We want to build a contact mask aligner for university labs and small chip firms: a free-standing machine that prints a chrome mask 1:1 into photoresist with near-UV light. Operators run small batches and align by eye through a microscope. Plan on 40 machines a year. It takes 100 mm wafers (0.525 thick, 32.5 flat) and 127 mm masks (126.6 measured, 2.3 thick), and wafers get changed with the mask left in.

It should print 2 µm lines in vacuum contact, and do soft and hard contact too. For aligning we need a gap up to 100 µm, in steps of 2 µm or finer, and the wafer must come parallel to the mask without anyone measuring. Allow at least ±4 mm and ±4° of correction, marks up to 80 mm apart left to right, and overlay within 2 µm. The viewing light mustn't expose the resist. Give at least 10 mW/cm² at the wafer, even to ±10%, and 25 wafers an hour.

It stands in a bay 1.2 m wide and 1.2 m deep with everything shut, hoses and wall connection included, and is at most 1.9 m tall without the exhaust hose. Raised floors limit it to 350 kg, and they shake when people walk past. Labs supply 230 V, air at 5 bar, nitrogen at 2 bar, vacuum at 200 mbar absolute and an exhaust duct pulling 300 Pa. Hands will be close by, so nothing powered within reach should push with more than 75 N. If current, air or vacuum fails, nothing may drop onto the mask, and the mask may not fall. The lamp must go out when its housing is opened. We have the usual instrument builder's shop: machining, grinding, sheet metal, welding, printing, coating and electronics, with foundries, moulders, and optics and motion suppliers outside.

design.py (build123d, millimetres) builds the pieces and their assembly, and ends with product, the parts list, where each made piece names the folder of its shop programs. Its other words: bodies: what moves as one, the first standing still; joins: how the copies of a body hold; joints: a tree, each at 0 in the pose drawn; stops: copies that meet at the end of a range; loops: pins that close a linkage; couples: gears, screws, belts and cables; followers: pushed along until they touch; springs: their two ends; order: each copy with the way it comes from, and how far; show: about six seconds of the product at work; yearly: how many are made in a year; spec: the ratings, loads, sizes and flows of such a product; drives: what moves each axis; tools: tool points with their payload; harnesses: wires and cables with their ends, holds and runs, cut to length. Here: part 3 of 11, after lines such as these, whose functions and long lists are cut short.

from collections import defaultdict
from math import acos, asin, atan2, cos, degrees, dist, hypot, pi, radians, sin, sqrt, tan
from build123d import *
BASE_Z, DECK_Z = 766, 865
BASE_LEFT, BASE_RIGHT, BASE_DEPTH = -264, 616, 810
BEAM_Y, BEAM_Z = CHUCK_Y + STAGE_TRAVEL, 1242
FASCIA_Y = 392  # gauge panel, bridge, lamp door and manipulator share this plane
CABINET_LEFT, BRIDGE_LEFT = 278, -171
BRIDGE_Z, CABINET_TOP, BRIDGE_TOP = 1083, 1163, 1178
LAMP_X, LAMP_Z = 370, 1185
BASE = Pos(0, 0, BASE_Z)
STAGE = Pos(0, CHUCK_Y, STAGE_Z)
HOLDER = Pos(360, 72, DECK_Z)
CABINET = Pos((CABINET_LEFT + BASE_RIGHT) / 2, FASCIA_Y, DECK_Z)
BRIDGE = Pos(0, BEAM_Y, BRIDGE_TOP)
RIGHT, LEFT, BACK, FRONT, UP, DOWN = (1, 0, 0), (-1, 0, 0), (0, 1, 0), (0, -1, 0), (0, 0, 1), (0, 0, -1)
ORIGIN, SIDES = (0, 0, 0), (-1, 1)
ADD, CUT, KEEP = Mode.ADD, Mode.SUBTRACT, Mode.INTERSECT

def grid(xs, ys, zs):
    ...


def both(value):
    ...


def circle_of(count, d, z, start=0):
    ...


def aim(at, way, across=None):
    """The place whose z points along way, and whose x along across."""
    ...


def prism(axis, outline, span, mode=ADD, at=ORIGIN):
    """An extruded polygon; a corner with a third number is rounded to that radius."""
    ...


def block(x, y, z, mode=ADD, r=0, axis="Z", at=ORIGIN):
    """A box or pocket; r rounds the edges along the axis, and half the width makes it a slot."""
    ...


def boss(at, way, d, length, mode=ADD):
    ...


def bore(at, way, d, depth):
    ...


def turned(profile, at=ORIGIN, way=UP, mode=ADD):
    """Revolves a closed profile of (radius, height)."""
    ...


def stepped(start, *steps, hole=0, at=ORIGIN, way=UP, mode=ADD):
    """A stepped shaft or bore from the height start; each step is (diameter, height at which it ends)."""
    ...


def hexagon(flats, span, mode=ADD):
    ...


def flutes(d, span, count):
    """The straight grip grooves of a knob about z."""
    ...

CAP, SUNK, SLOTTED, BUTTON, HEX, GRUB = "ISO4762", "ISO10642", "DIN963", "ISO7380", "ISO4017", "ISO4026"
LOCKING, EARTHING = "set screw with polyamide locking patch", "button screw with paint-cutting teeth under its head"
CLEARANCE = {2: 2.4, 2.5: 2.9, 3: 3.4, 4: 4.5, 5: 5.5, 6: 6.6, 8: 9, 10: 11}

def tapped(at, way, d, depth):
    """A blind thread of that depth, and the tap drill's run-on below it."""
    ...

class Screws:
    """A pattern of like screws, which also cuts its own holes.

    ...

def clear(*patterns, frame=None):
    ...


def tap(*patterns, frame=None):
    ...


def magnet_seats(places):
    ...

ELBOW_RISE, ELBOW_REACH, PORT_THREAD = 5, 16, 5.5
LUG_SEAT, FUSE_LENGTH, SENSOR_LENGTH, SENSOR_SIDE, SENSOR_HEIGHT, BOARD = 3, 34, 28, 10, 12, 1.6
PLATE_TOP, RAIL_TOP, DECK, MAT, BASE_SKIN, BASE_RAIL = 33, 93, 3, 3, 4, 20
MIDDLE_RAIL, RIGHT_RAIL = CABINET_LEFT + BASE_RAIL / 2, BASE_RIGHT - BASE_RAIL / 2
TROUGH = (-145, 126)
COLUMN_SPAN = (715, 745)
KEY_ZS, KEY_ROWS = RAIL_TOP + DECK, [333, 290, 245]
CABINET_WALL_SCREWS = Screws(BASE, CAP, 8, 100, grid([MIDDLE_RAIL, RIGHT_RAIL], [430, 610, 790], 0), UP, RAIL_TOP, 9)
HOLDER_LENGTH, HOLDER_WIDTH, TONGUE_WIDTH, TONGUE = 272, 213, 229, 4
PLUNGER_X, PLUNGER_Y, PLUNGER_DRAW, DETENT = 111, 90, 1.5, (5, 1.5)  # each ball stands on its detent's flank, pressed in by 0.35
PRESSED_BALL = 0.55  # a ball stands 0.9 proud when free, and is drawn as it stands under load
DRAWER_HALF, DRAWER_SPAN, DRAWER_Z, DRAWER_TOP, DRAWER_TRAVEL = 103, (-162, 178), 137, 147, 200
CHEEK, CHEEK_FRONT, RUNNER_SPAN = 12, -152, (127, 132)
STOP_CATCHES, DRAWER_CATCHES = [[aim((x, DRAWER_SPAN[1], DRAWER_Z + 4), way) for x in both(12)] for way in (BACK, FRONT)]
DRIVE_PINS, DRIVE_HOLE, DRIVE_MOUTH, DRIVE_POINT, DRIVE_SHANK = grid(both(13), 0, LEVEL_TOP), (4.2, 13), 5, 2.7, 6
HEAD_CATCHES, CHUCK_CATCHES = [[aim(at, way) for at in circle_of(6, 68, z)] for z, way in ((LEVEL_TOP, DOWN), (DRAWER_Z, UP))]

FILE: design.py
def make_drive_pin():
    with BuildPart() as pin:
        turned([(0, -DRIVE_SHANK), (2, -DRIVE_SHANK), (2, DRIVE_POINT - 1.2), (0.1, DRIVE_POINT), (0, DRIVE_POINT)])
    return pin.part


# ---------------------------------------------------------------- drawer and chuck

CARRIER, CARRIER_FLAT, CARRIER_FLOOR, CARRIER_TOP, CHUCK_TOP = 162, 79, 141, 149, 163
CHUCK_FLANGE, CHUCK_BODY, CHUCK_FACE, CHUCK_SEAT = 131, 111, 102, 156
CHANNEL, HANDLE_SPAN, HANDLE_Z, HANDLE_ROD, HANDLE_LEG, HANDLE_BEND = 52, (-80, 72), 142, 5, 30, 9
# The handle's ends are hammered flat and screwed into pockets under the drawer; their wide holes take up the scatter of bending
HANDLE_ROOT, HANDLE_FLAT, HANDLE_EYE = DRAWER_SPAN[0] + 14, (1.96 * HANDLE_ROD, 8, 0.4 * HANDLE_ROD), 4.2
RUNNER_PLAY = 0.2  # on each side
HOSE_BLOCK = ((76, 100), (DRAWER_SPAN[0] - 14, DRAWER_SPAN[0]), (126, 156))
HOSE_BLOCK_Y = DRAWER_SPAN[0] - 7
DRAWER_ELBOWS = [aim((HOSE_BLOCK[0][0], HOSE_BLOCK_Y, 131), LEFT, DOWN), aim((HOSE_BLOCK[0][1], HOSE_BLOCK_Y, 131), RIGHT, DOWN)]
DRAWER_UNION = (88, HOSE_BLOCK_Y, HOSE_BLOCK[2][0])
CHUCK_NIPPLES, BLOCK_NIPPLES, NIPPLE, UNION = grid([-8, 0, 8], -CARRIER_FLAT, 146), grid([81, 88, 95], DRAWER_SPAN[0], 151), 6, 15
# Passages for chamber vacuum, wafer vacuum and nitrogen
PASSAGE, PLUG, LINK = 2, 3, (6, 12)
SEAL_SEAT = (5.2, 0.8)  # for an O-ring 3 x 1
CHUCK_PORTS = [(-8, -47.5, CHUCK_SEAT), (0, 0, CHUCK_SEAT), (8, 0, CHUCK_SEAT)]
CHUCK_GALLERIES = [((x, -CHUCK_FLANGE / 2, z), BACK, PASSAGE, CHUCK_FLANGE / 2 + port[1] + 1.5) for (x, _, z), port in zip(CHUCK_NIPPLES, CHUCK_PORTS)]
BLOCK_PLUGS = [(x, HOSE_BLOCK_Y, HOSE_BLOCK[2][1]) for x, _, _ in BLOCK_NIPPLES]
BLOCK_GALLERIES = [(at, DOWN, PASSAGE, 25) for at in BLOCK_PLUGS]

RUNNERS = [Pos(x, DRAWER_SPAN[1] - 65, 0) * Rot(0, 0, 180 * (x < 0)) for x in both(DRAWER_HALF - CHEEK - 6)]
RUNNER_SCREWS = Screws([STAGE * runner for runner in RUNNERS], SUNK, 3, 16, grid(0, both(45), RUNNER_SPAN[0] + 0.1), UP, DRAWER_Z - RUNNER_SPAN[0] - 0.1, body="drawer")
HANDLE_SCREWS = Screws(STAGE, CAP, 3, 6, grid(list(HANDLE_SPAN), HANDLE_ROOT - HANDLE_FLAT[1] / 2, HANDLE_Z - HANDLE_FLAT[2] / 2), UP, HANDLE_FLAT[2], body="drawer")
HOSE_BLOCK_SCREWS = Screws(STAGE, CAP, 3, 16, grid([84.5, 91.5], HOSE_BLOCK[1][0], HANDLE_Z), BACK, 14, 3.5, "drawer")
CHUCK_FLANGE_SCREWS = Screws(STAGE, SLOTTED, 3, 12, circle_of(6, 120, CARRIER_TOP), DOWN, CARRIER_TOP - CARRIER_FLOOR - 2, body="chuck")
CHUCK_PLATE_SCREWS = Screws(STAGE, CAP, 3, 12, circle_of(3, 80, CARRIER_FLOOR + 2, 90), UP, CHUCK_SEAT - CARRIER_FLOOR - 2, 4.5, "chuck")


def make_drawer():
    half, neck = CHANNEL / 2, (DRAWER_Z, HANDLE_Z + HANDLE_ROD / 2 + 0.3)
    with BuildPart() as drawer:
        block(2 * DRAWER_HALF, DRAWER_SPAN, (DRAWER_Z, DRAWER_TOP), r=2)
        stepped(DRAWER_Z, (150.4, CARRIER_FLOOR), (CARRIER + 0.2, DRAWER_TOP), mode=CUT)
        prism("Z", [(-half, -60), (-half, -146, 40), (96, -146, 6), (96, -116, 6), (half, -116, 22), (half, -60)], (CARRIER_FLOOR, DRAWER_TOP), CUT)
        with Locations(*grid(list(HANDLE_SPAN), HANDLE_ROOT, 0)):
            block(13, (-13, 1), (DRAWER_Z, HANDLE_Z + HANDLE_FLAT[2] / 2), CUT, r=1.5)
            block(13, (-13, 0.5 - HANDLE_FLAT[1]), neck, CUT, r=1.5)
            block(HANDLE_ROD + 2.5, (-HANDLE_LEG, -HANDLE_FLAT[1]), neck, CUT)
        bore(HANDLE_SCREWS.places, UP, 3, DRAWER_TOP - DRAWER_Z)  # M3
        turned([(0, -3), (3, 0), (0, 0)], [(-38, -122, DRAWER_TOP), *grid(both(80), 79, DRAWER_TOP)], mode=CUT)
        magnet_seats(DRAWER_CATCHES)
        tap(RUNNER_SCREWS, HOSE_BLOCK_SCREWS, frame=STAGE)
    return drawer.part


def make_runner():
    low, high = RUNNER_SPAN[0] + 0.1, RUNNER_SPAN[1] - 0.1
    tongue, flank = 9.9 - RUNNER_PLAY, 6 - RUNNER_PLAY
    with BuildPart() as runner:
        prism("Y", [(-6, low), (tongue, low), (tongue, high), (flank, high), (flank, DRAWER_Z), (-6, DRAWER_Z)], DRAWER_SPAN[1] - CHEEK_FRONT - DRAWER_TRAVEL)
        clear(RUNNER_SCREWS)
    return runner.part


def make_drawer_handle():
    (left, right), (width, length, thickness), out = HANDLE_SPAN, HANDLE_FLAT, HANDLE_ROOT - HANDLE_LEG
    flat = HANDLE_ROOT - length
    neck = flat - 1.2 * HANDLE_ROD
    with BuildPart() as handle:
        with BuildLine():
            FilletPolyline((left, neck, HANDLE_Z), (left, out, HANDLE_Z), (right, out, HANDLE_Z), (right, neck, HANDLE_Z), radius=HANDLE_BEND)
        with BuildSketch(Plane((left, neck, HANDLE_Z), RIGHT, FRONT)):
            Circle(HANDLE_ROD / 2)
        sweep()
        for x in HANDLE_SPAN:
            with BuildSketch(Plane((x, neck, HANDLE_Z), RIGHT, FRONT)):
                Circle(HANDLE_ROD / 2)
            with BuildSketch(Plane((x, flat, HANDLE_Z), RIGHT, FRONT)):
                SlotOverall(width, thickness)
            loft()
        block(width, (flat, HANDLE_ROOT), thickness, r=thickness, axis="Y", at=grid([left, right], 0, HANDLE_Z))
        bore(HANDLE_SCREWS.places, UP, HANDLE_EYE, thickness)
    return handle.part


def make_hose_block():
    with BuildPart() as manifold:
        block(*HOSE_BLOCK)
        with Locations(*DRAWER_ELBOWS, aim(DRAWER_UNION, DOWN)):
            tapped(ORIGIN, DOWN, 5, PORT_THREAD)
        tapped(BLOCK_NIPPLES, FRONT, 3, 7)
        for gallery in BLOCK_GALLERIES:
            bore(*gallery)
        clear(HOSE_BLOCK_SCREWS)
    return manifold.part


def make_union(d, flats, length, stud=4):
    with BuildPart() as union:
        stepped(-stud, (d, 0), (flats - 1, length))
        hexagon(flats, (0, 0.3 * length))
        bore((0, 0, -stud), UP, d / 2, length + stud)
    return union.part


def make_chuck_carrier():
    with BuildPart() as carrier:
        stepped(DRAWER_Z, (150, CARRIER_FLOOR), (CARRIER, CARRIER_TOP), hole=16)
        bore((0, 0, CARRIER_FLOOR + 2), UP, 142, 8)
        block(CARRIER, (-CARRIER, -CARRIER_FLAT), (DRAWER_Z, CARRIER_TOP), CUT)
        block((-CARRIER / 2, -74), 3, (CARRIER_TOP - 3, CARRIER_TOP), CUT)
        bore(DRIVE_PINS, UP, *DRIVE_HOLE)
        turned([(0, 0), (DRIVE_MOUTH / 2, 0), (0, DRIVE_MOUTH / 2)], [(x, y, DRAWER_Z) for x, y, _ in DRIVE_PINS], mode=CUT)
        magnet_seats(CHUCK_CATCHES)
        tapped(CHUCK_NIPPLES, BACK, 3, 4.8)
        bore(CHUCK_NIPPLES, BACK, PASSAGE, 12)
        tap(CHUCK_FLANGE_SCREWS)
    return carrier.part


def make_carrier_ring():
    with BuildPart() as ring:
        stepped(CARRIER_FLOOR + 2, (141.9, CARRIER_TOP), hole=CHUCK_FLANGE + 1)
        bore(CHUCK_NIPPLES, BACK, PASSAGE + 0.4, 16)
    return ring.part


def make_chuck_body():
    with BuildPart() as body:
        stepped(CARRIER_FLOOR + 2, (CHUCK_FLANGE, CARRIER_TOP), (CHUCK_BODY, CHUCK_TOP - 1))
        bore((0, 0, CHUCK_SEAT), UP, 108, 7)
        stepped(0, SEAL_SEAT, (PASSAGE, 11), at=CHUCK_PORTS, way=DOWN, mode=CUT)
        for gallery in CHUCK_GALLERIES:
            bore(*gallery)
        bore(DRIVE_PINS, UP, *DRIVE_HOLE)  # a dowel through the carrier's holes lines the two up while they are screwed together
        clear(CHUCK_FLANGE_SCREWS, CHUCK_PLATE_SCREWS)
    return body.part


GROOVE_PITCH, GROOVE_DEPTH, FEEDER_DEPTH = 1.5, 0.4, 0.5
FULL_GROOVES, OUTER_GROOVES = [[GROOVE_PITCH * k for k in counts] for counts in (range(2, 26), range(26, 31))]
GROOVE_FIELDS, GROOVE_SWEEP = (15, 110, 195, 290), 55
FEEDERS = [((0.2, FULL_GROOVES[-1] + FEEDER_DEPTH), 0), ((34, 45.8), 45)]  # radii, and the angle of the first of four


def make_chuck_plate(grooved=True):
    """Wafer chuck 100: full vacuum grooves under a 76 wafer, and four outer fields under a 100 one."""

    def vee(r, depth, over=0.1):
        return [(r + depth + over, CHUCK_TOP + over), (r, CHUCK_TOP - depth), (r - depth - over, CHUCK_TOP + over)]

    with BuildPart() as plate:
        face = [corner for r in FULL_GROOVES[::-1] for corner in vee(r, GROOVE_DEPTH, 0) if grooved]
        turned([(1, CHUCK_SEAT), (CHUCK_FACE / 2, CHUCK_SEAT), (CHUCK_FACE / 2, CHUCK_TOP), *face, (1, CHUCK_TOP)])
        if grooved:
            with BuildSketch(*[Plane.XZ.rotated((0, 0, start)) for start in GROOVE_FIELDS]):
                for r in OUTER_GROOVES:
                    Polygon(*vee(r, GROOVE_DEPTH)[::-1], align=None)
            revolve(axis=Axis.Z, revolution_arc=GROOVE_SWEEP, mode=CUT)
            for span, first in FEEDERS:
                prism("X", vee(0, FEEDER_DEPTH)[::-1], span, CUT, [Rot(0, 0, first + 90 * k) for k in range(4)])
        block((44.5, 49.5), 20, (CHUCK_TOP - 1, CHUCK_TOP), CUT, r=2.5, at=[Rot(0, 0, 0), Rot(0, 0, -90)])
        bore([(-48, 0, CHUCK_TOP), *grid(both(12.5), -46.5, CHUCK_TOP)], DOWN, 1.5, 1)  # marks for the wafer's edge and flat
        bore(CHUCK_PORTS[0], UP, 1.5, 7)  # pumps the contact chamber
        bore(CHUCK_PORTS[2], UP, 1, 7)  # nitrogen for hard contact
        tap(CHUCK_PLATE_SCREWS)
    return plate.part


# The foot is stretched onto the plate, and with the stem fills 78 % of the groove. The lip is 0.4 thick and flares outward:
# under 1 N lays it level with the wafer, and the room's air presses it on the mask when the chamber is pumped.
LIP_BORE, LIP_STEM, LIP_FOOT, LIP_NECK, LIP_EDGE = CHUCK_FACE / 2 - 0.3, 51.7, (53.5, CHUCK_SEAT + 4.5), CHUCK_TOP - 1, (54.4, CHUCK_TOP + 0.7)
LIP_SECTION = [(LIP_BORE, CHUCK_SEAT), (LIP_FOOT[0], CHUCK_SEAT), LIP_FOOT, (LIP_STEM, LIP_FOOT[1]), (LIP_STEM, LIP_NECK), LIP_EDGE,
               (LIP_EDGE[0], CHUCK_TOP + 1), (LIP_EDGE[0] - 0.3, CHUCK_TOP + 1), (LIP_BORE, LIP_NECK - 0.1)]


def make_seal_lip():
    with BuildPart() as lip:
        turned(LIP_SECTION)
    return lip.part


# ---------------------------------------------------------------- mask holder, seat upward as it is loaded

HOLDER_TOP, SEAT_TOP, MASK_SEAT, MASK_NEST, MASK_WINDOW = 13, 14.5, 122, 127.3, 104  # mask nest for a mask 126.6 x 2.3
NEST_PINS = grid(both(MASK_NEST / 2 + 1.5), both(30), HOLDER_TOP - 5.5)
HOLDER_PORT, GROOVE_PORT = (-HOLDER_LENGTH / 2, -96, 8.5), (-45, 4 - MASK_SEAT / 2, SEAT_TOP - 1)
HOLDER_GALLERIES = [(HOLDER_PORT, RIGHT, PASSAGE, 93), ((GROOVE_PORT[0], -HOLDER_WIDTH / 2, HOLDER_PORT[2]), BACK, PASSAGE, 51)]
HOLDER_CHAMFER = 2
SPARE_HOLES = [at for xs, ys in (([-104, -92, -80], both(13)), ([-91, -79, -67], both(34)), (both(65), 88), (both(78), 100), (both(30), -100)) for at in grid(xs, ys, HOLDER_TOP)]
WINDOW_RELIEF = (134, 8)  # room for the objective over the whole scan
TURRET_RELIEF = (144, 176, (0, 6))  # and for the idle ones, also while the turret turns
# The lips of the stop and of the two sliding clips lie 0.1 over the mask, and carry it if the vacuum fails.
MASK, LIP_REACH, LIP_SHEET, LIP_ROOT, CLIP_PLATE, CLIP_TRAVEL, CLIP_WASHER = 2.3, 1.5, 0.8, 3, 3, 3, 0.5
LIP_Z, CLIP_STUDS = SEAT_TOP - HOLDER_TOP + MASK + 0.1, grid(both(6), -19, 0)
DETENTS = grid([at - PLUNGER_DRAW for at in both(PLUNGER_Y)], both(PLUNGER_X), 3 + TONGUE)
HOLDER_ELBOW = aim(HOLDER_PORT, LEFT, FRONT)
CLIPS = [Pos(x, -MASK_NEST / 2, HOLDER_TOP) for x in both(24)]
MASK_STOP_SCREWS = Screws(HOLDER, SUNK, 3, 10, grid(both(26), MASK_NEST / 2 + 9, HOLDER_TOP + CLIP_PLATE), DOWN, CLIP_PLATE, body="mask holder")
CLIP_BOLTS = [clip * Pos(*at) for clip in CLIPS for at in CLIP_STUDS]


def make_mask_holder():
    x, y = HOLDER_LENGTH / 2, HOLDER_WIDTH / 2
    with BuildPart() as holder:
        block(HOLDER_LENGTH, HOLDER_WIDTH, (0, HOLDER_TOP))
        chamfer(holder.edges().filter_by(Axis.X).group_by(Axis.Z)[-1], HOLDER_CHAMFER)
        block(HOLDER_LENGTH, TONGUE_WIDTH, (3, 3 + TONGUE))
        for side in SIDES:
            prism("Z", [(x - 18, side * (y + 10)), (x + 1, side * (y - 9)), (x + 1, side * (y + 10))], (0, HOLDER_TOP), CUT)
        prism("Z", [(100, -98, 6), (129, -98, 8), (129, 98, 8), (100, 98, 6), (100, 45, 6), (110, 45, 3), (110, -45, 3), (100, -45, 6)], (5, HOLDER_TOP), CUT)
        prism("Z", [(-122, -92, 6), (-94, -92, 6), (-94, -30, 6), (-108, -30, 3), (-108, 50, 3), (-98, 50, 6), (-98, 98, 6), (-128, 98, 6), (-128, -80, 6)], (5, HOLDER_TOP), CUT)
        block(MASK_SEAT, MASK_SEAT, (HOLDER_TOP, SEAT_TOP))
        with BuildSketch(Plane.XY.offset(SEAT_TOP)):  # vacuum groove
            RectangleRounded(MASK_SEAT - 6, MASK_SEAT - 6, 4)
            RectangleRounded(MASK_SEAT - 10, MASK_SEAT - 10, 2, mode=CUT)
        extrude(amount=-1, mode=CUT)
        stepped(0, WINDOW_RELIEF, (MASK_WINDOW, SEAT_TOP), mode=CUT)
        block(*TURRET_RELIEF, CUT, r=20)
        bore([(*at[:2], 0) for at in NEST_PINS], UP, 3, HOLDER_TOP)
        bore(SPARE_HOLES, DOWN, 2, 3)  # for the stops of other masks
        turned([(0, -DETENT[1]), (DETENT[0] / 2, 0), (0, 0)], DETENTS, mode=CUT)
        tapped(HOLDER_PORT, RIGHT, 5, PORT_THREAD)
        bore(GROOVE_PORT, DOWN, 1.5, 5.5)
        for gallery in HOLDER_GALLERIES:
            bore(*gallery)
        bore([tuple(bolt.position) for bolt in CLIP_BOLTS] + MASK_STOP_SCREWS.places, DOWN, 3, HOLDER_TOP)  # M3
    return holder.part


def lipped(length):
    """The section of a plate that ends at y = 0 in a lip over the mask."""
    top = LIP_Z + LIP_SHEET
    return [(-length, 0), (0, 0), (0, LIP_Z), (LIP_REACH, LIP_Z), (LIP_REACH, top), (-LIP_ROOT, top), (-LIP_ROOT, CLIP_PLATE), (-length, CLIP_PLATE)]


def make_mask_stop():
    with BuildPart() as stop:
        prism("X", [(MASK_NEST / 2 - y, HOLDER_TOP + z) for y, z in lipped(16)], 72)
        clear(MASK_STOP_SCREWS)
    return stop.part


def make_mask_clip():
    with BuildPart() as clip:
        prism("X", lipped(26), 26)
        block(4.1, (-2, 2 + CLIP_TRAVEL), (0, CLIP_PLATE), CUT, r=2.05, at=CLIP_STUDS)
    return clip.part


def make_clip_bolt():
    head = CLIP_PLATE + CLIP_WASHER
    with BuildPart() as bolt:
        stepped(-4.5, (3, 0), (4, head), (7, head + 1.5))
        hexagon(2, (head, head + 1.5), CUT)
    return bolt.part


# ---------------------------------------------------------------- cabinet and gauge panel

CABINET_HALF, CABINET_DEPTH, CABINET_HEIGHT = (BASE_RIGHT - CABINET_LEFT) / 2, BASE_DEPTH - FASCIA_Y, BRIDGE_Z - DECK_Z
CABINET_FOOT, FASCIA, PANEL, PANEL_SKIN = -DECK - MAT, 3, 10, 3
PANEL_SPAN, PANEL_LUGS = (4, CABINET_HEIGHT - 0.5), (9, CABINET_HEIGHT - 11)
PANEL_PIVOT, PANEL_STOP = (CABINET_HALF - PANEL / 2, PANEL / 2), 25
PANEL_XS = [-115 + 46 * k for k in range(6)]
GAUGE_Z, REGULATOR_Z, BUTTON_Z = 163, 97, 46
GAUGES = [aim((x, 0, GAUGE_Z), FRONT) for x in PANEL_XS]
POINTER_ANGLES = [228, 0, 225, 222, 315, 222]

REGULATORS = [aim((x, 0, REGULATOR_Z), FRONT) for x in (-115, -46, 23)]
BUTTONS = [aim((x, 0, BUTTON_Z), FRONT) for x in (-115, -70.5, -46, -21.5, 23, 69)]
THROTTLE, VACUUM_VALVE, TOGGLE = aim((69, 0, REGULATOR_Z), FRONT), aim((115, 0, REGULATOR_Z), FRONT), aim((115, 0, BUTTON_Z), FRONT)
CABINET_PLUG, INLETS, INLET_LENGTH = (-100, CABINET_DEPTH, 30), grid([30, 60, 90], CABINET_DEPTH, 30), 14
GAUGE_DEPTH, REGULATOR_BODY, REGULATOR_DEPTH, VALVE_DEPTH, BUTTON_DEPTH = 38, 40, 48, 30, 32
REGULATOR_PORTS = [*grid(both(11), -5, -REGULATOR_DEPTH), *grid([0, 11], 11, -REGULATOR_DEPTH)]  # inlet, outlet and two gauge ports
PANEL_VALVE_PORTS, Y_PORTS = grid(0, both(6), -VALVE_DEPTH), grid(both(4.5), 0, 20)
Y_FITTINGS = [valve * aim(PANEL_VALVE_PORTS[1], DOWN) for valve in (THROTTLE, VACUUM_VALVE)]
HOSE_POST, HOSE_POST_LENGTH, HOSE_BUNDLE = (115, PANEL, 128), 70, 14
HOSE_CLIP = (HOSE_POST[0] - 15, PANEL + HOSE_POST_LENGTH - HOSE_BUNDLE / 2, HOSE_POST[2])
HOSE_CLIP_SCREW = Screws(CABINET, EARTHING, 4, 8, (HOSE_POST[0], PANEL + HOSE_POST_LENGTH + 1.5, HOSE_POST[2]), FRONT, 1.5, body="gauge panel")
BEHIND_PANEL = aim((0, 0, -PANEL_SKIN), DOWN)

PANEL_SCREWS = [Screws(CABINET, CAP, 5, 16, (10 - CABINET_HALF, 0, z), BACK, PANEL, body=body) for z, body in ((11, "lower panel screw"), (206, "upper panel screw"))]
CABINET_BACK_SCREWS = Screws(CABINET, BUTTON, 4, 12, grid(both(CABINET_HALF - 10), CABINET_DEPTH, [30, 190]), FRONT, 2)
COLUMN_SCREWS = Screws(CABINET, HEX, 8, 55, grid(BASE_RAIL - CABINET_HALF, sum(COLUMN_SPAN) / 2 - FASCIA_Y, [30, 105, 170]), LEFT, BASE_RAIL + 20)

BRIDGE_FRONT, BRIDGE_REAR, BRIDGE_FOOT, CABINET_ROOF = FASCIA_Y + FASCIA - BEAM_Y, 160, BRIDGE_Z - BRIDGE_TOP, CABINET_TOP - BRIDGE_TOP
BRIDGE_SCREWS = Screws(BRIDGE, CAP, 8, 100, grid([MIDDLE_RAIL, RIGHT_RAIL], [-160, -30, 78, 195], CABINET_ROOF - 2), DOWN, CABINET_ROOF + 18 - BRIDGE_FOOT, 14)
COLUMN_TOP_SCREWS = Screws(BRIDGE, CAP, 8, 100, grid([185, 245], sum(COLUMN_SPAN) / 2 - BEAM_Y, 0), DOWN, -BRIDGE_FOOT, 11)


def make_left_cabinet_wall():
    with BuildPart() as wall:
        block((-CABINET_HALF, BASE_RAIL - CABINET_HALF), (PANEL, CABINET_DEPTH - 2), (CABINET_FOOT, CABINET_HEIGHT))
        clear(COLUMN_SCREWS)
        tapped(CABINET_EARTH, LEFT, 4, 6)
        clear(BRIDGE_SCREWS, frame=CABINET)
        tap(*PANEL_SCREWS, DRIVE_SCREWS, CONTROL_SCREWS, CABINET_BACK_SCREWS, CABINET_WALL_SCREWS, BRIDGE_SCREWS, frame=CABINET)
    return wall.part


def make_right_cabinet_wall():
    with BuildPart() as wall:
        block((CABINET_HALF - BASE_RAIL, CABINET_HALF), (PANEL + 0.5, CABINET_DEPTH - 2), (CABINET_FOOT, CABINET_HEIGHT))
        for lug in ((CABINET_FOOT, PANEL_LUGS[0]), (PANEL_LUGS[1], CABINET_HEIGHT)):
            block((CABINET_HALF - PANEL, CABINET_HALF), (0, PANEL + 0.5), lug)
        block((0, CABINET_HALF), (0, PANEL + 3), 5, CUT, r=2.5, axis="X", at=grid(0, 0, [PANEL_LUGS[0] + 2.5, PANEL_LUGS[1] - 2.5]))  # corner reliefs
        bore((*PANEL_PIVOT, CABINET_FOOT), UP, 4, CABINET_HEIGHT - CABINET_FOOT)
        clear(BRIDGE_SCREWS, frame=CABINET)
        tap(CABINET_BACK_SCREWS, CABINET_WALL_SCREWS, BRIDGE_SCREWS, VALVE_BANK_SCREWS, CONTACT_SCREWS, COOLING_SCREWS, frame=CABINET)
    return wall.part


def make_cabinet_back():
    with BuildPart() as back:
        block(2 * CABINET_HALF, (CABINET_DEPTH - 2, CABINET_DEPTH), (CABINET_FOOT, CABINET_HEIGHT))
        block(60, (-2, 0), 4, CUT, r=2, axis="Y", at=grid([-75, 0, 75], CABINET_DEPTH, [160, 170, 180, 190]))
        bore(CABINET_PLUG, FRONT, 20.2, 2)
        bore(INLETS, FRONT, 10.2, 2)
        clear(CABINET_BACK_SCREWS)
    return back.part


def make_bulkhead_union():  # air, nitrogen and vacuum
    with BuildPart() as union:
        stepped(-16, (10, 0), (11, INLET_LENGTH))
        hexagon(14, (0, 4))
        bore((0, 0, -16), UP, 3, INLET_LENGTH + 16)
    return union.part


def make_column():
    with BuildPart() as column:
        block((TROUGH[1], CABINET_LEFT), COLUMN_SPAN, (KEY_ZS, BRIDGE_Z - BASE_Z))
        bore((213, COLUMN_SPAN[0], 177), BACK, 4.2, 6)
        clear(COLUMN_SCREWS, frame=BASE)
        tap(COLUMN_SCREWS, COLUMN_TOP_SCREWS, frame=BASE)
    return column.part


def make_gauge_panel():
    with BuildPart() as panel:
        block((-CABINET_HALF, CABINET_HALF - PANEL - 2.5), (0, PANEL), PANEL_SPAN)
        block((0, CABINET_HALF), (0, PANEL), (PANEL_LUGS[0], PANEL_LUGS[1] - 0.3), r=PANEL / 2)
        block((0, CABINET_HALF), (0, PANEL / 2), (PANEL_LUGS[0], PANEL_STOP))  # ends the swing
        with BuildSketch(Plane.XY.offset(PANEL_STOP)):  # the rounding runs out on the stop
            Polygon((PANEL_PIVOT[0], -1), (CABINET_HALF + 1, -1), (CABINET_HALF + 1, PANEL / 2), PANEL_PIVOT, align=None)
            with Locations(PANEL_PIVOT):
                Circle(PANEL / 2, mode=CUT)
        revolve(axis=Axis((CABINET_HALF + 1, 0, PANEL_STOP), FRONT), revolution_arc=90, mode=CUT)
        block(290, (PANEL_SKIN, PANEL), (22, 196), CUT, r=8, axis="Y")
        boss(HOSE_POST, FRONT, 12, PANEL - PANEL_SKIN)
        tapped(HOSE_POST, FRONT, 4, 6.5)
        for places, d in ((GAUGES, 40.2), (REGULATORS, 30.2), (BUTTONS, 16.2), ([THROTTLE, VACUUM_VALVE, TOGGLE], 10.2)):
            bore([tuple(place.position) for place in places], BACK, d, PANEL_SKIN)
        bore((*PANEL_PIVOT, PANEL_LUGS[0]), UP, 4.1, 27)
        bore((*PANEL_PIVOT, PANEL_LUGS[1]), DOWN, 4.1, 27)
        clear(*PANEL_SCREWS)
    return panel.part


def make_gauge_case():
    with BuildPart() as case:
        turned([(0, -28), (2, -28), (2, -GAUGE_DEPTH), (4.85, -GAUGE_DEPTH), (4.85, -26), (20, -26), (20, 0), (22, 0), (22, 3), (20.5, 5), (19, 5), (19, 1), (1, 1), (1, 4), (0, 4)])
    return case.part


def make_regulator():
    with BuildPart() as regulator:
        block(REGULATOR_BODY, REGULATOR_BODY, (-REGULATOR_DEPTH, -PANEL_SKIN), r=5)
        stepped(-PANEL_SKIN, (30, 6), (28, 12))
        bore((0, 0, 12), DOWN, 8.1, 14)
        bore(REGULATOR_PORTS, UP, 4, 10)
    return regulator.part


def make_regulator_knob():
    with BuildPart() as knob:
        turned([(0, -2), (4, -2), (4, 12), (12, 12), (12, 28), (10, 30), (0, 30)])
        flutes(24, (14, 30), 18)
    return knob.part


def make_button_body():
    with BuildPart() as body:
        block(24, 18, (0, 5), r=1)
        block(21, 15, (2, 5), CUT)
        boss(ORIGIN, DOWN, 16, BUTTON_DEPTH)
    return body.part


def make_button_lens():
    with BuildPart() as lens:
        block(20.8, 14.8, (2, 5.5), r=0.8)
    return lens.part


def make_panel_valve(stem, reach, outlet=4):
    with BuildPart() as valve:
        block(16, 24, (-VALVE_DEPTH, -PANEL_SKIN), r=2)
        bore(PANEL_VALVE_PORTS[0], UP, 4, 10)
        bore(PANEL_VALVE_PORTS[1], UP, outlet, 10)
        stepped(-PANEL_SKIN, (10, 6), (stem, reach))
    return valve.part


def make_y_fitting():
    with BuildPart() as fitting:
        add(make_union(5, 8, 12))
        block(18, 8, (5, Y_PORTS[0][2]), r=4)
        bore(Y_PORTS, DOWN, 4, 12)
        block(9, 2.5, (5, 9), CUT)
    return fitting.part


# One gallery brings vacuum to the first three stations and one air to the last four; each of the others has its own supply.
BANK_LENGTH, BANK_SPAN, BANK_HEIGHT, STATION_PITCH = 220, (-30, 36), 20, 20
STATION_NAMES = ["mask", "wafer", "chamber", "purge", "brake", "cooling", "microscope", "shutter", "out", "back"]
STATIONS = {name: STATION_PITCH * (k - (len(STATION_NAMES) - 1) / 2) for k, name in enumerate(STATION_NAMES)}
HOLDING_VALVES, MOVING_VALVES = STATION_NAMES[:5], STATION_NAMES[6:]  # the station of the lamp's cooling carries a flow switch
VALVES = {name: Pos(STATIONS[name], 0, BANK_HEIGHT) for name in HOLDING_VALVES + MOVING_VALVES}
# With no current the mask keeps its vacuum, the microscope rises, and both ends of the travel cylinder are under pressure,
# which stops the stage; it moves when one end is vented through its throttle. The purge valve has no vent to spoil the wafer's vacuum.
VALVE_KINDS = {"Solenoid valve": ["wafer", "chamber", "brake", "shutter"], "Open valve": ["mask", "microscope", "out", "back"], "Purge valve": ["purge"]}
VALVE_COPIES = {name: f"{kind}-{k}" for kind, names in VALVE_KINDS.items() for k, name in enumerate(names, 1)}
VALVE_WIDTH, VALVE_BASE, VALVE_COIL, VALVE_PORT = 15, 10, (16, 34), 4
VALVE_SEALS = grid(list(STATIONS.values()), both(VALVE_PORT), BANK_HEIGHT)
GALLERY, GALLERY_Z, BRANCH = 5, 8, 2.5
BANK_GALLERIES = [((side * BANK_LENGTH / 2, VALVE_PORT, GALLERY_Z), (-side, 0, 0), GALLERY, BANK_LENGTH / 2 - abs(STATIONS[last]) + 2) for side, last in zip(SIDES, ("chamber", "microscope"))]
BANK_FEEDS = {"vacuum gauge": "wafer", "vacuum": "chamber", "purge nitrogen": "purge", "brake air": "brake", "nitrogen": "cooling", "air": "microscope"}
BANK_PORTS = {
    **{name: aim((x, BANK_SPAN[0], GALLERY_Z), FRONT) for name, x in STATIONS.items()},
    **{name: aim((STATIONS[station], BANK_SPAN[1], GALLERY_Z), BACK) for name, station in BANK_FEEDS.items()},
    "chamber gauge": Pos(STATIONS["chamber"], -20, BANK_HEIGHT),
}
NIPPLE_PORTS = [*HOLDING_VALVES, "shutter"]  # for hose 3
UNION_PORTS = [name for name in BANK_PORTS if name not in NIPPLE_PORTS]
FLOW_SWITCH, FLOW_SWITCH_HEIGHT = Pos(STATIONS["cooling"], 0, BANK_HEIGHT), 34
VALVE_BANK = CABINET * aim((CABINET_HALF - BASE_RAIL, 240, 80), LEFT)
VALVE_BANK_SCREWS = Screws(VALVE_BANK, CAP, 5, 30, grid(both(BANK_LENGTH / 2 - 7), -20, BANK_HEIGHT), DOWN, BANK_HEIGHT)
VALVE_SCREWS = Screws([VALVE_BANK * seat for seat in (*VALVES.values(), FLOW_SWITCH)], CAP, 3, 16, grid(0, both(11), VALVE_BASE), DOWN, VALVE_BASE)
# A check valve lies between the air gallery and the microscope's valve: the slide stays up when the air fails, and sinks when that valve vents it.
CHECK_VALVE, CHECK_SEAT = (4, 5), (STATIONS["microscope"], VALVE_PORT, BANK_HEIGHT - SEAL_SEAT[1])
# Hard contact has its own regulator, sealed at 0.05 bar, and a relief valve at 0.07 bar on the chuck's side of the purge valve.
RELIEF_PORT = Pos(STATIONS["purge"], -20, BANK_HEIGHT)
CONTACT_REGULATOR, CONTACT_BODY = VALVE_BANK * Pos(130, 62, 0), (32, 32, 24)
CONTACT_PORTS = grid(0, both(8), CONTACT_BODY[2])  # inlet and outlet
CONTACT_SCREWS = Screws(CONTACT_REGULATOR, CAP, 4, 30, grid(both(11), 0, CONTACT_BODY[2]), DOWN, CONTACT_BODY[2])
# The lamp's nitrogen flows while the machine is on, through a valve whose jet passes 3 l/min at 2 bar.
COOLING_VALVE, COOLING_BODY, JET = VALVE_BANK * Pos(60, 68, 0), (20, 28, 15), 0.35
COOLING_PORTS, COOLING_COIL = grid(-4, both(7), COOLING_BODY[2]), 26  # inlet and outlet
COOLING_SCREWS = Screws(COOLING_VALVE, CAP, 3, 16, grid(5, both(9), COOLING_BODY[2]), DOWN, COOLING_BODY[2], 5)


def make_valve_bank():
    with BuildPart() as bank:
        block(BANK_LENGTH, BANK_SPAN, (0, BANK_HEIGHT), r=2)
        for mouth, way, d, depth in BANK_GALLERIES:
            bore(mouth, way, d, depth)
            tapped(mouth, way, 6, 8)
        with Locations(*BANK_PORTS.values(), RELIEF_PORT):
            tapped(ORIGIN, DOWN, 5, PORT_THREAD)
        with Locations(*[BANK_PORTS[name] for name in STATIONS]):
            bore(ORIGIN, DOWN, BRANCH, 1 - BANK_SPAN[0] - VALVE_PORT)
        with Locations(*[BANK_PORTS[name] for name in BANK_FEEDS]):
            bore(ORIGIN, DOWN, BRANCH, 1 + BANK_SPAN[1] - VALVE_PORT)
        with Locations(BANK_PORTS["chamber gauge"], RELIEF_PORT):
            bore(ORIGIN, DOWN, PASSAGE, BANK_HEIGHT - GALLERY_Z)
        stepped(0, SEAL_SEAT, (PASSAGE, BANK_HEIGHT - GALLERY_Z), at=VALVE_SEALS, way=DOWN, mode=CUT)
        bore(CHECK_SEAT, DOWN, CHECK_VALVE[0], CHECK_VALVE[1] + 0.5)
        clear(VALVE_BANK_SCREWS)
        tap(VALVE_SCREWS, frame=VALVE_BANK)
    return bank.part


def make_solenoid_valve(vented=True):
    """Its supply is the port at +y; a 3/2 valve vents through the nut that holds the coil."""
    depth, top = VALVE_COIL
    with BuildPart() as valve:
        block(VALVE_WIDTH, 28, (0, VALVE_BASE), r=1)
        block(VALVE_WIDTH, depth, (VALVE_BASE, top), r=2)
        hexagon(9, (top, top + 4))
        bore(grid(0, both(VALVE_PORT), 0), UP, PASSAGE, VALVE_BASE / 2)
        if vented:
            bore((0, 0, top + 4), DOWN, PASSAGE, 8)
        clear(VALVE_SCREWS)
    return valve.part


def make_relief_valve():
    with BuildPart() as valve:
        stepped(-4, (5, 0), (8, 14))
        hexagon(8, (0, 5))
        bore((0, 0, -4), UP, BRANCH, 8)
        bore((0, 0, 14), DOWN, 4, 8)
    return valve.part


def make_contact_regulator():
    length, width, height = CONTACT_BODY
    with BuildPart() as regulator:
        block(length, width, (0, height), r=2)
        stepped(length / 2, (20, 32), (9, 36), (5, 40), at=(0, 0, height / 2), way=RIGHT)  # spring case, lock nut and setting screw
        bore(CONTACT_PORTS, DOWN, 4, 10)
        clear(CONTACT_SCREWS)
    return regulator.part


def make_cooling_valve():
    length, width, height = COOLING_BODY
    with BuildPart() as valve:
        block(length, width, (0, height), r=1)
        block((0, COOLING_COIL), VALVE_COIL[0], (0, height), r=2, axis="X", at=(length / 2, 0, 0))
        bore(COOLING_PORTS, DOWN, 4, 10)
        clear(COOLING_SCREWS)
    return valve.part


def make_flow_switch():
    """All of the lamp's nitrogen passes through it, so a pinched hose opens its contacts."""
    with BuildPart() as switch:
        block(VALVE_WIDTH, 28, (0, VALVE_BASE), r=1)
        block(VALVE_WIDTH, VALVE_COIL[0], (VALVE_BASE, FLOW_SWITCH_HEIGHT), r=3)
        bore(grid(0, both(VALVE_PORT), 0), UP, BRANCH, VALVE_BASE / 2)
        block(3, 2 * VALVE_PORT + 3, (VALVE_BASE / 2, VALVE_BASE - 2), CUT)
        clear(VALVE_SCREWS)
    return switch.part


DRIVE_SEATS, DRIVE_HEIGHT = [aim((BASE_RAIL - CABINET_HALF, y, 165), RIGHT, UP) for y in (120, 190, 260)], 21
DRIVE_SCREWS = Screws([CABINET * seat for seat in DRIVE_SEATS], CAP, 3, 10, grid(both(39.5), 0, 3), DOWN, 3)


def make_hose_post():
    with BuildPart() as post:
        hexagon(7, (0, HOSE_POST_LENGTH))
        boss(ORIGIN, DOWN, 4, 5)
        tapped((0, 0, HOSE_POST_LENGTH), DOWN, 4, 8)
    return post.part


def make_hose_clip():
    with BuildPart() as clip:
        stepped(-5, (HOSE_BUNDLE + 3, 5), hole=HOSE_BUNDLE)
        block((0, 20), (0, 1.5), 10, at=(0, HOSE_BUNDLE / 2, 0))
        bore((HOSE_POST[0] - HOSE_CLIP[0], HOSE_BUNDLE / 2, 0), BACK, CLEARANCE[4], 1.5)
    return clip.part


def make_stepper_drive():
    with BuildPart() as unit:
        block(86, 55, (0, 3), r=2)
        block(72, 55, (3, DRIVE_HEIGHT), r=2)
        clear(DRIVE_SCREWS)
    return unit.part


CONTROL_BOARD, BOARD_SPACER, CABINET_EARTH = (220, 104), 8, (BASE_RAIL - CABINET_HALF, 375, 70)
CONTROL = CABINET * aim((BASE_RAIL - CABINET_HALF + BOARD_SPACER, 185, 55), RIGHT)
CONTROL_SCREWS = Screws(CONTROL, CAP, 3, 16, grid([-102, 0, 102], both(28), BOARD), DOWN, BOARD + BOARD_SPACER)
KEY_NETS = [f"{line}{k}" for line in ("ROW", "COL") for k in range(1, 5)]
DISPLAY_NETS, DISPLAY_PLUG, KEY_PLUG = ["+5V", "GND", "CLK", "DIO"], (-38, 4), (420, 352)
CONTROL_PLUGS = {
    "J1": ((92, -44), ["+24V_IN", "GND", "+6V_IN", "GND"]),
    **{f"J{k + 2}": ((x, 44), ["+24V_RUN", "GND", f"STEP{k + 1}", f"DIR{k + 1}", "ENABLE"]) for k, x in enumerate((-65, 5, 75))},
    "J5": ((13, -44), [net for name in HOLDING_VALVES for net in ("+24V", f"{name.upper()}_COIL")]),
    "J6": ((-60, -44), KEY_NETS),
    "J7": ((-22, -44), ["+24V", "GND", "STOP", "STOP", *[f"{kind}{k}" for k in range(2, 7) for kind in ("BUTTON", "LAMP")]]),
    "J8": ((-86.75, -44), ["+24V", "GND", "ROCKER1", "ROCKER2", "LIFT_HOME", "DRAWER_IN", "CONTACT", "WAFER_VALVE", "HOLDER_IN"]),
    "J9": ((60, -44), ["STAGE_FRONT", "GND", "STAGE_REAR", "GND"]),
    "J10": ((-92, 44), ["+24V", "GND", "TIMER_START", "TIMER_DONE", "EXPOSING", "GND"]),
    "J11": ((43.25, 44), ["+5V", "DIMMER", "GND", "+24V", "SADDLE_HOME", "CROSS_HOME", "SCOPE_UP"]),
    "J12": ((74, -44), ["NITROGEN", "GND"]),
    "J14": ((40, -44), [net for name in MOVING_VALVES for net in ("+24V_RUN", f"{name.upper()}_COIL")]),
    "J15": ((23, 44), ["BULB", "+6V"]),
}


# ---------------------------------------------------------------- bridge

BRIDGE_WALL, CABINET_REAR = 10, BASE_DEPTH - BEAM_Y
TIMER = aim((211, BRIDGE_FRONT - FASCIA, -39), FRONT)
SIGNAL_LAMPS = grid([126, 141], BRIDGE_FRONT - FASCIA, -58)
LAMP_POSTS = grid(both(66), both(55), 0)
HOUSE_HALF, HOUSE_WALL, HOUSE_SPAN, HOUSE_HEIGHT = 150, 15, (-179, 157), 124
HINGE_XS, DOOR_AXIS = [306, 530], (FASCIA_Y + 7 - BEAM_Y, CABINET_ROOF + 11)
HINGES = [Pos(x, *DOOR_AXIS) for x in HINGE_XS]
CATCH = (576, FASCIA_Y + 28 - BEAM_Y)
# Two slotted friction stays carry the open door 50 from its hinges, and hold it at any angle with 20 N each
# Their places count from the hinge's axis; STAYS gives each one's post, and the side on which the door's return lies.
STAY_Y, STAY_PIVOT_Z, STAY_STUD_Z, STAY_POST, STAY_POST_FOOT = 8, 75, 150, 16, (30, 80)
STAYS = {"left stay": (Pos(302, *DOOR_AXIS), -1), "right stay": (Pos(600, *DOOR_AXIS), 1)}
STAY_POSTS = [post for post, _ in STAYS.values()]
RISER, RISER_BORE, ROOF_WAY, ROOF_GROMMET = (30, 115), 24, (315, 140, CABINET_ROOF), 20  # lines to the arm and the lamp house
FRONT_LENS, LENS_CELL = 130, 148

BRIDGE_FASCIA_SCREWS = Screws(BRIDGE, BUTTON, 3, 10, [*grid([120, 148], BRIDGE_FRONT - FASCIA, -68), *grid([-110, 250], BRIDGE_FRONT - FASCIA, -85)], BACK, FASCIA)
CABINET_FASCIA_SCREWS = Screws(BRIDGE, BUTTON, 3, 10, grid([303, 447, 591], BRIDGE_FRONT - FASCIA, -85), BACK, FASCIA)
ROOF_SCREWS = Screws(BRIDGE, BUTTON, 3, 10, grid([MIDDLE_RAIL, RIGHT_RAIL], [-100, 160], CABINET_ROOF), DOWN, 2)
HOUSE_WALL_SCREWS = Screws(BRIDGE, CAP, 6, 25, grid(both(HOUSE_HALF - HOUSE_WALL / 2), [-150, -20, 100], -BRIDGE_WALL), UP, BRIDGE_WALL)
LENS_CELL_SCREWS = Screws(BRIDGE, CAP, 4, 16, circle_of(4, 162, 4, 45), DOWN, 4)
HINGE_FOOT_SCREWS = Screws([BRIDGE * hinge for hinge in HINGES], CAP, 4, 16, grid(both(10), 20, -7), DOWN, 6)
CATCH_SCREW = Screws(BRIDGE, CAP, 5, 55, (*CATCH, CABINET_ROOF + 80), DOWN, 82, 35)
STAY_POST_SCREWS = Screws([BRIDGE * post for post in STAY_POSTS], CAP, 5, 16, grid(0, [61, 73], -1), DOWN, 12, 4)


BRIDGE_WINDOWS = [  # in the front wall: x, z, corner radius and depth
    ((TIMER.position.X - 35, TIMER.position.X + 35), (-75, -4.5), 6, 77),
    ((118, 149), (-63, -53), 5, BRIDGE_WALL),
    ((352, 404), (-54, -42), 6, BRIDGE_WALL),
]
TIMER_WIRE_WAY = ((CABINET_LEFT - 20, CABINET_LEFT + 21), (-125, -105), (BRIDGE_FOOT, BRIDGE_FOOT + 20))


def make_bridge_casting(stock=0):
    """Open below."""
    foot, roof = BRIDGE_FOOT - stock, CABINET_ROOF - 2
    with BuildPart() as casting:
        block((BRIDGE_LEFT, CABINET_LEFT), (BRIDGE_FRONT - stock, BRIDGE_REAR), (foot, stock))
        block((CABINET_LEFT, BASE_RIGHT), (BRIDGE_FRONT - stock, CABINET_REAR), (foot, roof + stock))
        for bay in ((BRIDGE_FRONT + BRIDGE_WALL, -105), (-95, BRIDGE_REAR - 36)):
            block((BRIDGE_LEFT + BRIDGE_WALL, CABINET_LEFT - BRIDGE_WALL), bay, (foot, -BRIDGE_WALL), CUT, r=8)
        block((BRIDGE_LEFT + BRIDGE_WALL, TROUGH[1]), (0, BRIDGE_REAR - BRIDGE_WALL), (foot, -BRIDGE_WALL), CUT, r=8)
        block((CABINET_LEFT + BASE_RAIL, BASE_RIGHT - BASE_RAIL), (BRIDGE_FRONT + BRIDGE_WALL, CABINET_REAR - BRIDGE_WALL), (foot, roof - BRIDGE_WALL), CUT, r=8)
        bore((CABINET_LEFT - 20, RISER[1] - 7, -48), RIGHT, 30, 40)
    return casting.part


def make_bridge():
    with BuildPart() as bridge:
        add(make_bridge_casting())
        bore(ORIGIN, DOWN, LENS_CELL + 0.5, BRIDGE_WALL)
        for x, z, r, depth in BRIDGE_WINDOWS:
            block(x, (BRIDGE_FRONT, BRIDGE_FRONT + depth), z, CUT, r=r, axis="Y")
        block(*TIMER_WIRE_WAY, CUT)
        bore((*RISER, 0), DOWN, RISER_BORE, BRIDGE_WALL)
        bore(ROOF_WAY, DOWN, ROOF_GROMMET + 4, 20)
        clear(BRIDGE_SCREWS, COLUMN_TOP_SCREWS, HOUSE_WALL_SCREWS)
        tap(BRIDGE_FASCIA_SCREWS, CABINET_FASCIA_SCREWS, ROOF_SCREWS, LENS_CELL_SCREWS, HINGE_FOOT_SCREWS, STAY_POST_SCREWS, CATCH_SCREW, INLET_SCREWS, frame=BRIDGE)
        tapped([(LAMP_X + x, y, CABINET_ROOF - 2) for x, y, _ in LAMP_POSTS], DOWN, 5, 10)
    return bridge.part


def make_cabinet_roof():
    with BuildPart() as roof:
        block((CABINET_LEFT, BASE_RIGHT), (BRIDGE_FRONT, CABINET_REAR), (CABINET_ROOF - 2, CABINET_ROOF))
        bore([(LAMP_X + x, y, CABINET_ROOF) for x, y, _ in LAMP_POSTS], DOWN, CLEARANCE[5], 2)
        bore(ROOF_WAY, DOWN, ROOF_GROMMET, 2)
        clear(INLET_SCREWS, frame=BRIDGE)
        clear(ROOF_SCREWS, HINGE_FOOT_SCREWS, STAY_POST_SCREWS, CATCH_SCREW, frame=BRIDGE)
    return roof.part


def make_bridge_fascia():
    with BuildPart() as fascia:
        block((BRIDGE_LEFT, CABINET_LEFT - 0.6), (BRIDGE_FRONT - FASCIA, BRIDGE_FRONT), (BRIDGE_FOOT, 0))
        block(68, (0, FASCIA), 68, CUT, at=tuple(TIMER.position))  # DIN 72 x 72 panel cut-out
        bore(SIGNAL_LAMPS, BACK, 6, FASCIA)
        clear(BRIDGE_FASCIA_SCREWS)
    return fascia.part


def make_cabinet_fascia():
    with BuildPart() as fascia:
        block((CABINET_LEFT, BASE_RIGHT), (BRIDGE_FRONT - FASCIA, BRIDGE_FRONT), (BRIDGE_FOOT + 0.5, CABINET_ROOF - 1.5))  # clear of the open door
        block((354, 402), (BRIDGE_FRONT - FASCIA, BRIDGE_FRONT), (-52, -44), CUT, r=4, axis="Y")
        clear(CABINET_FASCIA_SCREWS)
    return fascia.part


def make_timer():
    with BuildPart() as timer:
        block(73, 73, (0, 5), r=2)
        block(66, 66, (2, 5), CUT)
        block(4, 12, (2, 5), at=grid([-16, -8, 0, 8, 16], -13.5, 0))  # thumb wheels
        block(40, (15, 22), (2, 3))  # display
        block(67.8, 67.8, (-75, 0), r=4)
        prism("Y", [(-34.5, -FASCIA), (34.5, -FASCIA), (33.8, -FASCIA - 8), (-33.8, -FASCIA - 8)], 12)
    return timer.part


def make_timer_face():
    with BuildPart() as face:
        block(66, 66, (2, 3.5))
        block(46, (12, 25), (2, 4), CUT)
        block(45, (-25, -2), (2, 4), CUT)
        boss((0, 7, 3.5), UP, 4, 1)
    return face.part


def make_signal_lamp():
    with BuildPart() as lamp:
        turned([(0, -12), (2.6, -12), (3.4, -FASCIA), (2.95, -FASCIA), (2.95, 0), (4, 0), (4, 2), (2.5, 4), (0, 4.5)])
    return lamp.part


# ---------------------------------------------------------------- mirror house and light tube

BEAM = BEAM_Z - BRIDGE_TOP
TUBE, TUBE_WALL, TUBE_SPAN, TUBE_FLANGE = 120, 8, (HOUSE_HALF, 279), 6
HOLDER_XS, LENS_HOLDER, CLAMP_Z = [180, 204, 221, 240], 12, 25
LENSLETS = circle_of(3, 16, 0, 90) + circle_of(9, 42, 0, 90)
LENS_PLACES = [aim((x, 0, BEAM), RIGHT) for x in HOLDER_XS]
TURNING_MIRROR = Pos(0, 0, BEAM) * Rot(0, -45, 0)  # its face looks down and toward the lamp
MIRROR_LENGTH, MIRROR_WIDTH, MIRROR_GLASS = 140, 120, 6
# The mirror stands on the wedges' toes, between two retainers whose lips reach under its face. A ball plunger in each wedge presses it
# on the four set screws in those lips, which tilt the beam by 0.7 degrees each way. Sizes count from the mirror's face
WEDGE_PLATE, WEDGE_SEAT, WEDGE_DEPTH, WEDGE_TOE, MIRROR_EDGE = 12, MIRROR_GLASS + PRESSED_BALL, 12, 6, MIRROR_WIDTH / 2 + 0.3
WEDGE_YS = both(MIRROR_EDGE - WEDGE_PLATE / 2)
WEDGE_PLACES, WEDGE_PLUNGER = [Pos(0, y, 0) for y in WEDGE_YS], TURNING_MIRROR * aim((0, 0, WEDGE_SEAT), DOWN)
RETAINER_LENGTH, RETAINER_WALL, RETAINER_LIP, RETAINER_GAP = 100, 4, 7, 1
RETAINERS = [BRIDGE * TURNING_MIRROR * Rot(0, 0, turn) * Pos(0, MIRROR_EDGE, 0) for turn in (180, 0)]

HOUSE_FRONT_SCREWS = Screws(BRIDGE, BUTTON, 3, 10, grid(both(HOUSE_HALF - 11), HOUSE_SPAN[0] - FASCIA, [22, 112]), BACK, FASCIA)
HOUSE_BACK_SCREWS = Screws(BRIDGE, BUTTON, 3, 10, grid(both(HOUSE_HALF - 11), HOUSE_SPAN[1] + FASCIA, [22, 112]), FRONT, FASCIA)
MIRROR_WEDGE_SCREWS = Screws(BRIDGE, SUNK, 5, 20, grid([3, 27], WEDGE_YS, HOUSE_HEIGHT + 10), DOWN, 10)
RETAINER_SCREWS = Screws(RETAINERS, CAP, 3, 10, grid(both(30), RETAINER_WALL, WEDGE_SEAT + WEDGE_DEPTH / 2), FRONT, RETAINER_WALL)
MIRROR_ADJUSTERS = Screws(RETAINERS, LOCKING, 3, 5, grid(both(44), -4, -RETAINER_GAP - RETAINER_WALL), UP, 0)
TUBE_SCREWS = Screws(BRIDGE, SUNK, 4, 16, grid(TUBE_SPAN[1] + TUBE_FLANGE, both(TUBE / 2 - 4), [BEAM - 20, BEAM + 30]), LEFT, TUBE_FLANGE)
TUBE_PLATE_SCREWS = Screws(BRIDGE, SUNK, 3, 10, (257, -TUBE / 2 - 3, 107), BACK, 3)
HOLDER_CLAMPS = Screws(BRIDGE, CAP, 5, 16, grid(HOLDER_XS, -TUBE / 2, CLAMP_Z), BACK, TUBE_WALL)
TUBE_FLANGE_SCREWS = Screws(BRIDGE, BUTTON, 4, 12, grid(TUBE_SPAN[1], both(80), [24, 70]), RIGHT, TUBE_FLANGE)
ARM_PLATE = 12
ARM_PLATE_SCREWS = Screws(BRIDGE, CAP, 6, 25, grid(both(HOUSE_HALF - HOUSE_WALL / 2), [-125, -30, 70], HOUSE_HEIGHT + 10 + ARM_PLATE), DOWN, 10 + ARM_PLATE, 7)


def make_house_wall(side):
    with BuildPart() as wall:
        block((side * HOUSE_HALF, side * (HOUSE_HALF - HOUSE_WALL)), HOUSE_SPAN, (0, HOUSE_HEIGHT))
        if side > 0:
            bore((HOUSE_HALF, 0, BEAM), LEFT, 84, HOUSE_WALL)
        tap(HOUSE_WALL_SCREWS, HOUSE_FRONT_SCREWS, HOUSE_BACK_SCREWS, ARM_PLATE_SCREWS)
    return wall.part


def make_house_cover():
    with BuildPart() as cover:
        block(2 * HOUSE_HALF, (HOUSE_SPAN[0] - FASCIA, HOUSE_SPAN[0]), (0.5, HOUSE_HEIGHT), r=3, axis="Y")
        clear(HOUSE_FRONT_SCREWS)
    return cover.part


def make_house_roof():
    with BuildPart() as roof:
        block((-HOUSE_HALF - 6, HOUSE_HALF + 18), (HOUSE_SPAN[0], BRIDGE_REAR), (HOUSE_HEIGHT, HOUSE_HEIGHT + 10))
        bore((*RISER, HOUSE_HEIGHT), UP, RISER_BORE, 10)
        clear(ARM_PLATE_SCREWS, MIRROR_WEDGE_SCREWS)
    return roof.part


def make_mirror_wedge():
    def slope(along, behind, r=0):
        x, _, z = (TURNING_MIRROR * Pos(along, 0, behind)).position
        return x, z, r

    (left, right), foot, back = (-5, 38), -MIRROR_LENGTH / 2, WEDGE_SEAT + WEDGE_DEPTH
    head = [(right, BEAM + right + WEDGE_SEAT * sqrt(2)), (right, HOUSE_HEIGHT), (left, HOUSE_HEIGHT), (left, BEAM + left + back * sqrt(2), 4)]
    toe = [slope(foot - WEDGE_TOE, back), slope(foot - WEDGE_TOE, 1), slope(foot, 1)]
    relief = [slope(foot, WEDGE_SEAT + 3, 2), slope(foot + 6, WEDGE_SEAT + 3, 2), slope(foot + 6, WEDGE_SEAT)]
    with BuildPart() as wedge:
        prism("Y", head + toe + relief, WEDGE_PLATE)
        with Locations(WEDGE_PLUNGER):
            bore(ORIGIN, DOWN, 5, WEDGE_DEPTH)  # M5
        with Locations(TURNING_MIRROR):
            bore([(x, WEDGE_PLATE / 2, z) for x, _, z in RETAINER_SCREWS.places], FRONT, 3, WEDGE_PLATE)  # M3
        tap(MIRROR_WEDGE_SCREWS, frame=BRIDGE * WEDGE_PLACES[0])
    return wedge.part


def make_mirror_retainer():
    under = -RETAINER_GAP - RETAINER_WALL
    with BuildPart() as retainer:
        block(RETAINER_LENGTH, (0, RETAINER_WALL), (under, 18))
        block(RETAINER_LENGTH, (-RETAINER_LIP, 0), (under, -RETAINER_GAP))
        bore(MIRROR_ADJUSTERS.places, UP, 3, RETAINER_WALL)  # M3
        clear(RETAINER_SCREWS)
    return retainer.part


LENS_Z = -46
LENS_RING_SCREWS = Screws(BRIDGE, SUNK, 3, 10, circle_of(4, 139, LENS_Z - 3), UP, 3)


def make_lens_cell():
    with BuildPart() as cell:
        stepped(LENS_Z, (LENS_CELL, 0), (174, 4), hole=FRONT_LENS - 6)
        bore((0, 0, LENS_Z), UP, FRONT_LENS + 0.2, 6.4)
        clear(LENS_CELL_SCREWS)
        tap(LENS_RING_SCREWS)
    return cell.part


def make_lens_ring():
    with BuildPart() as ring:
        stepped(LENS_Z - 3, (LENS_CELL, LENS_Z), hole=FRONT_LENS - 6)
        clear(LENS_RING_SCREWS)
    return ring.part
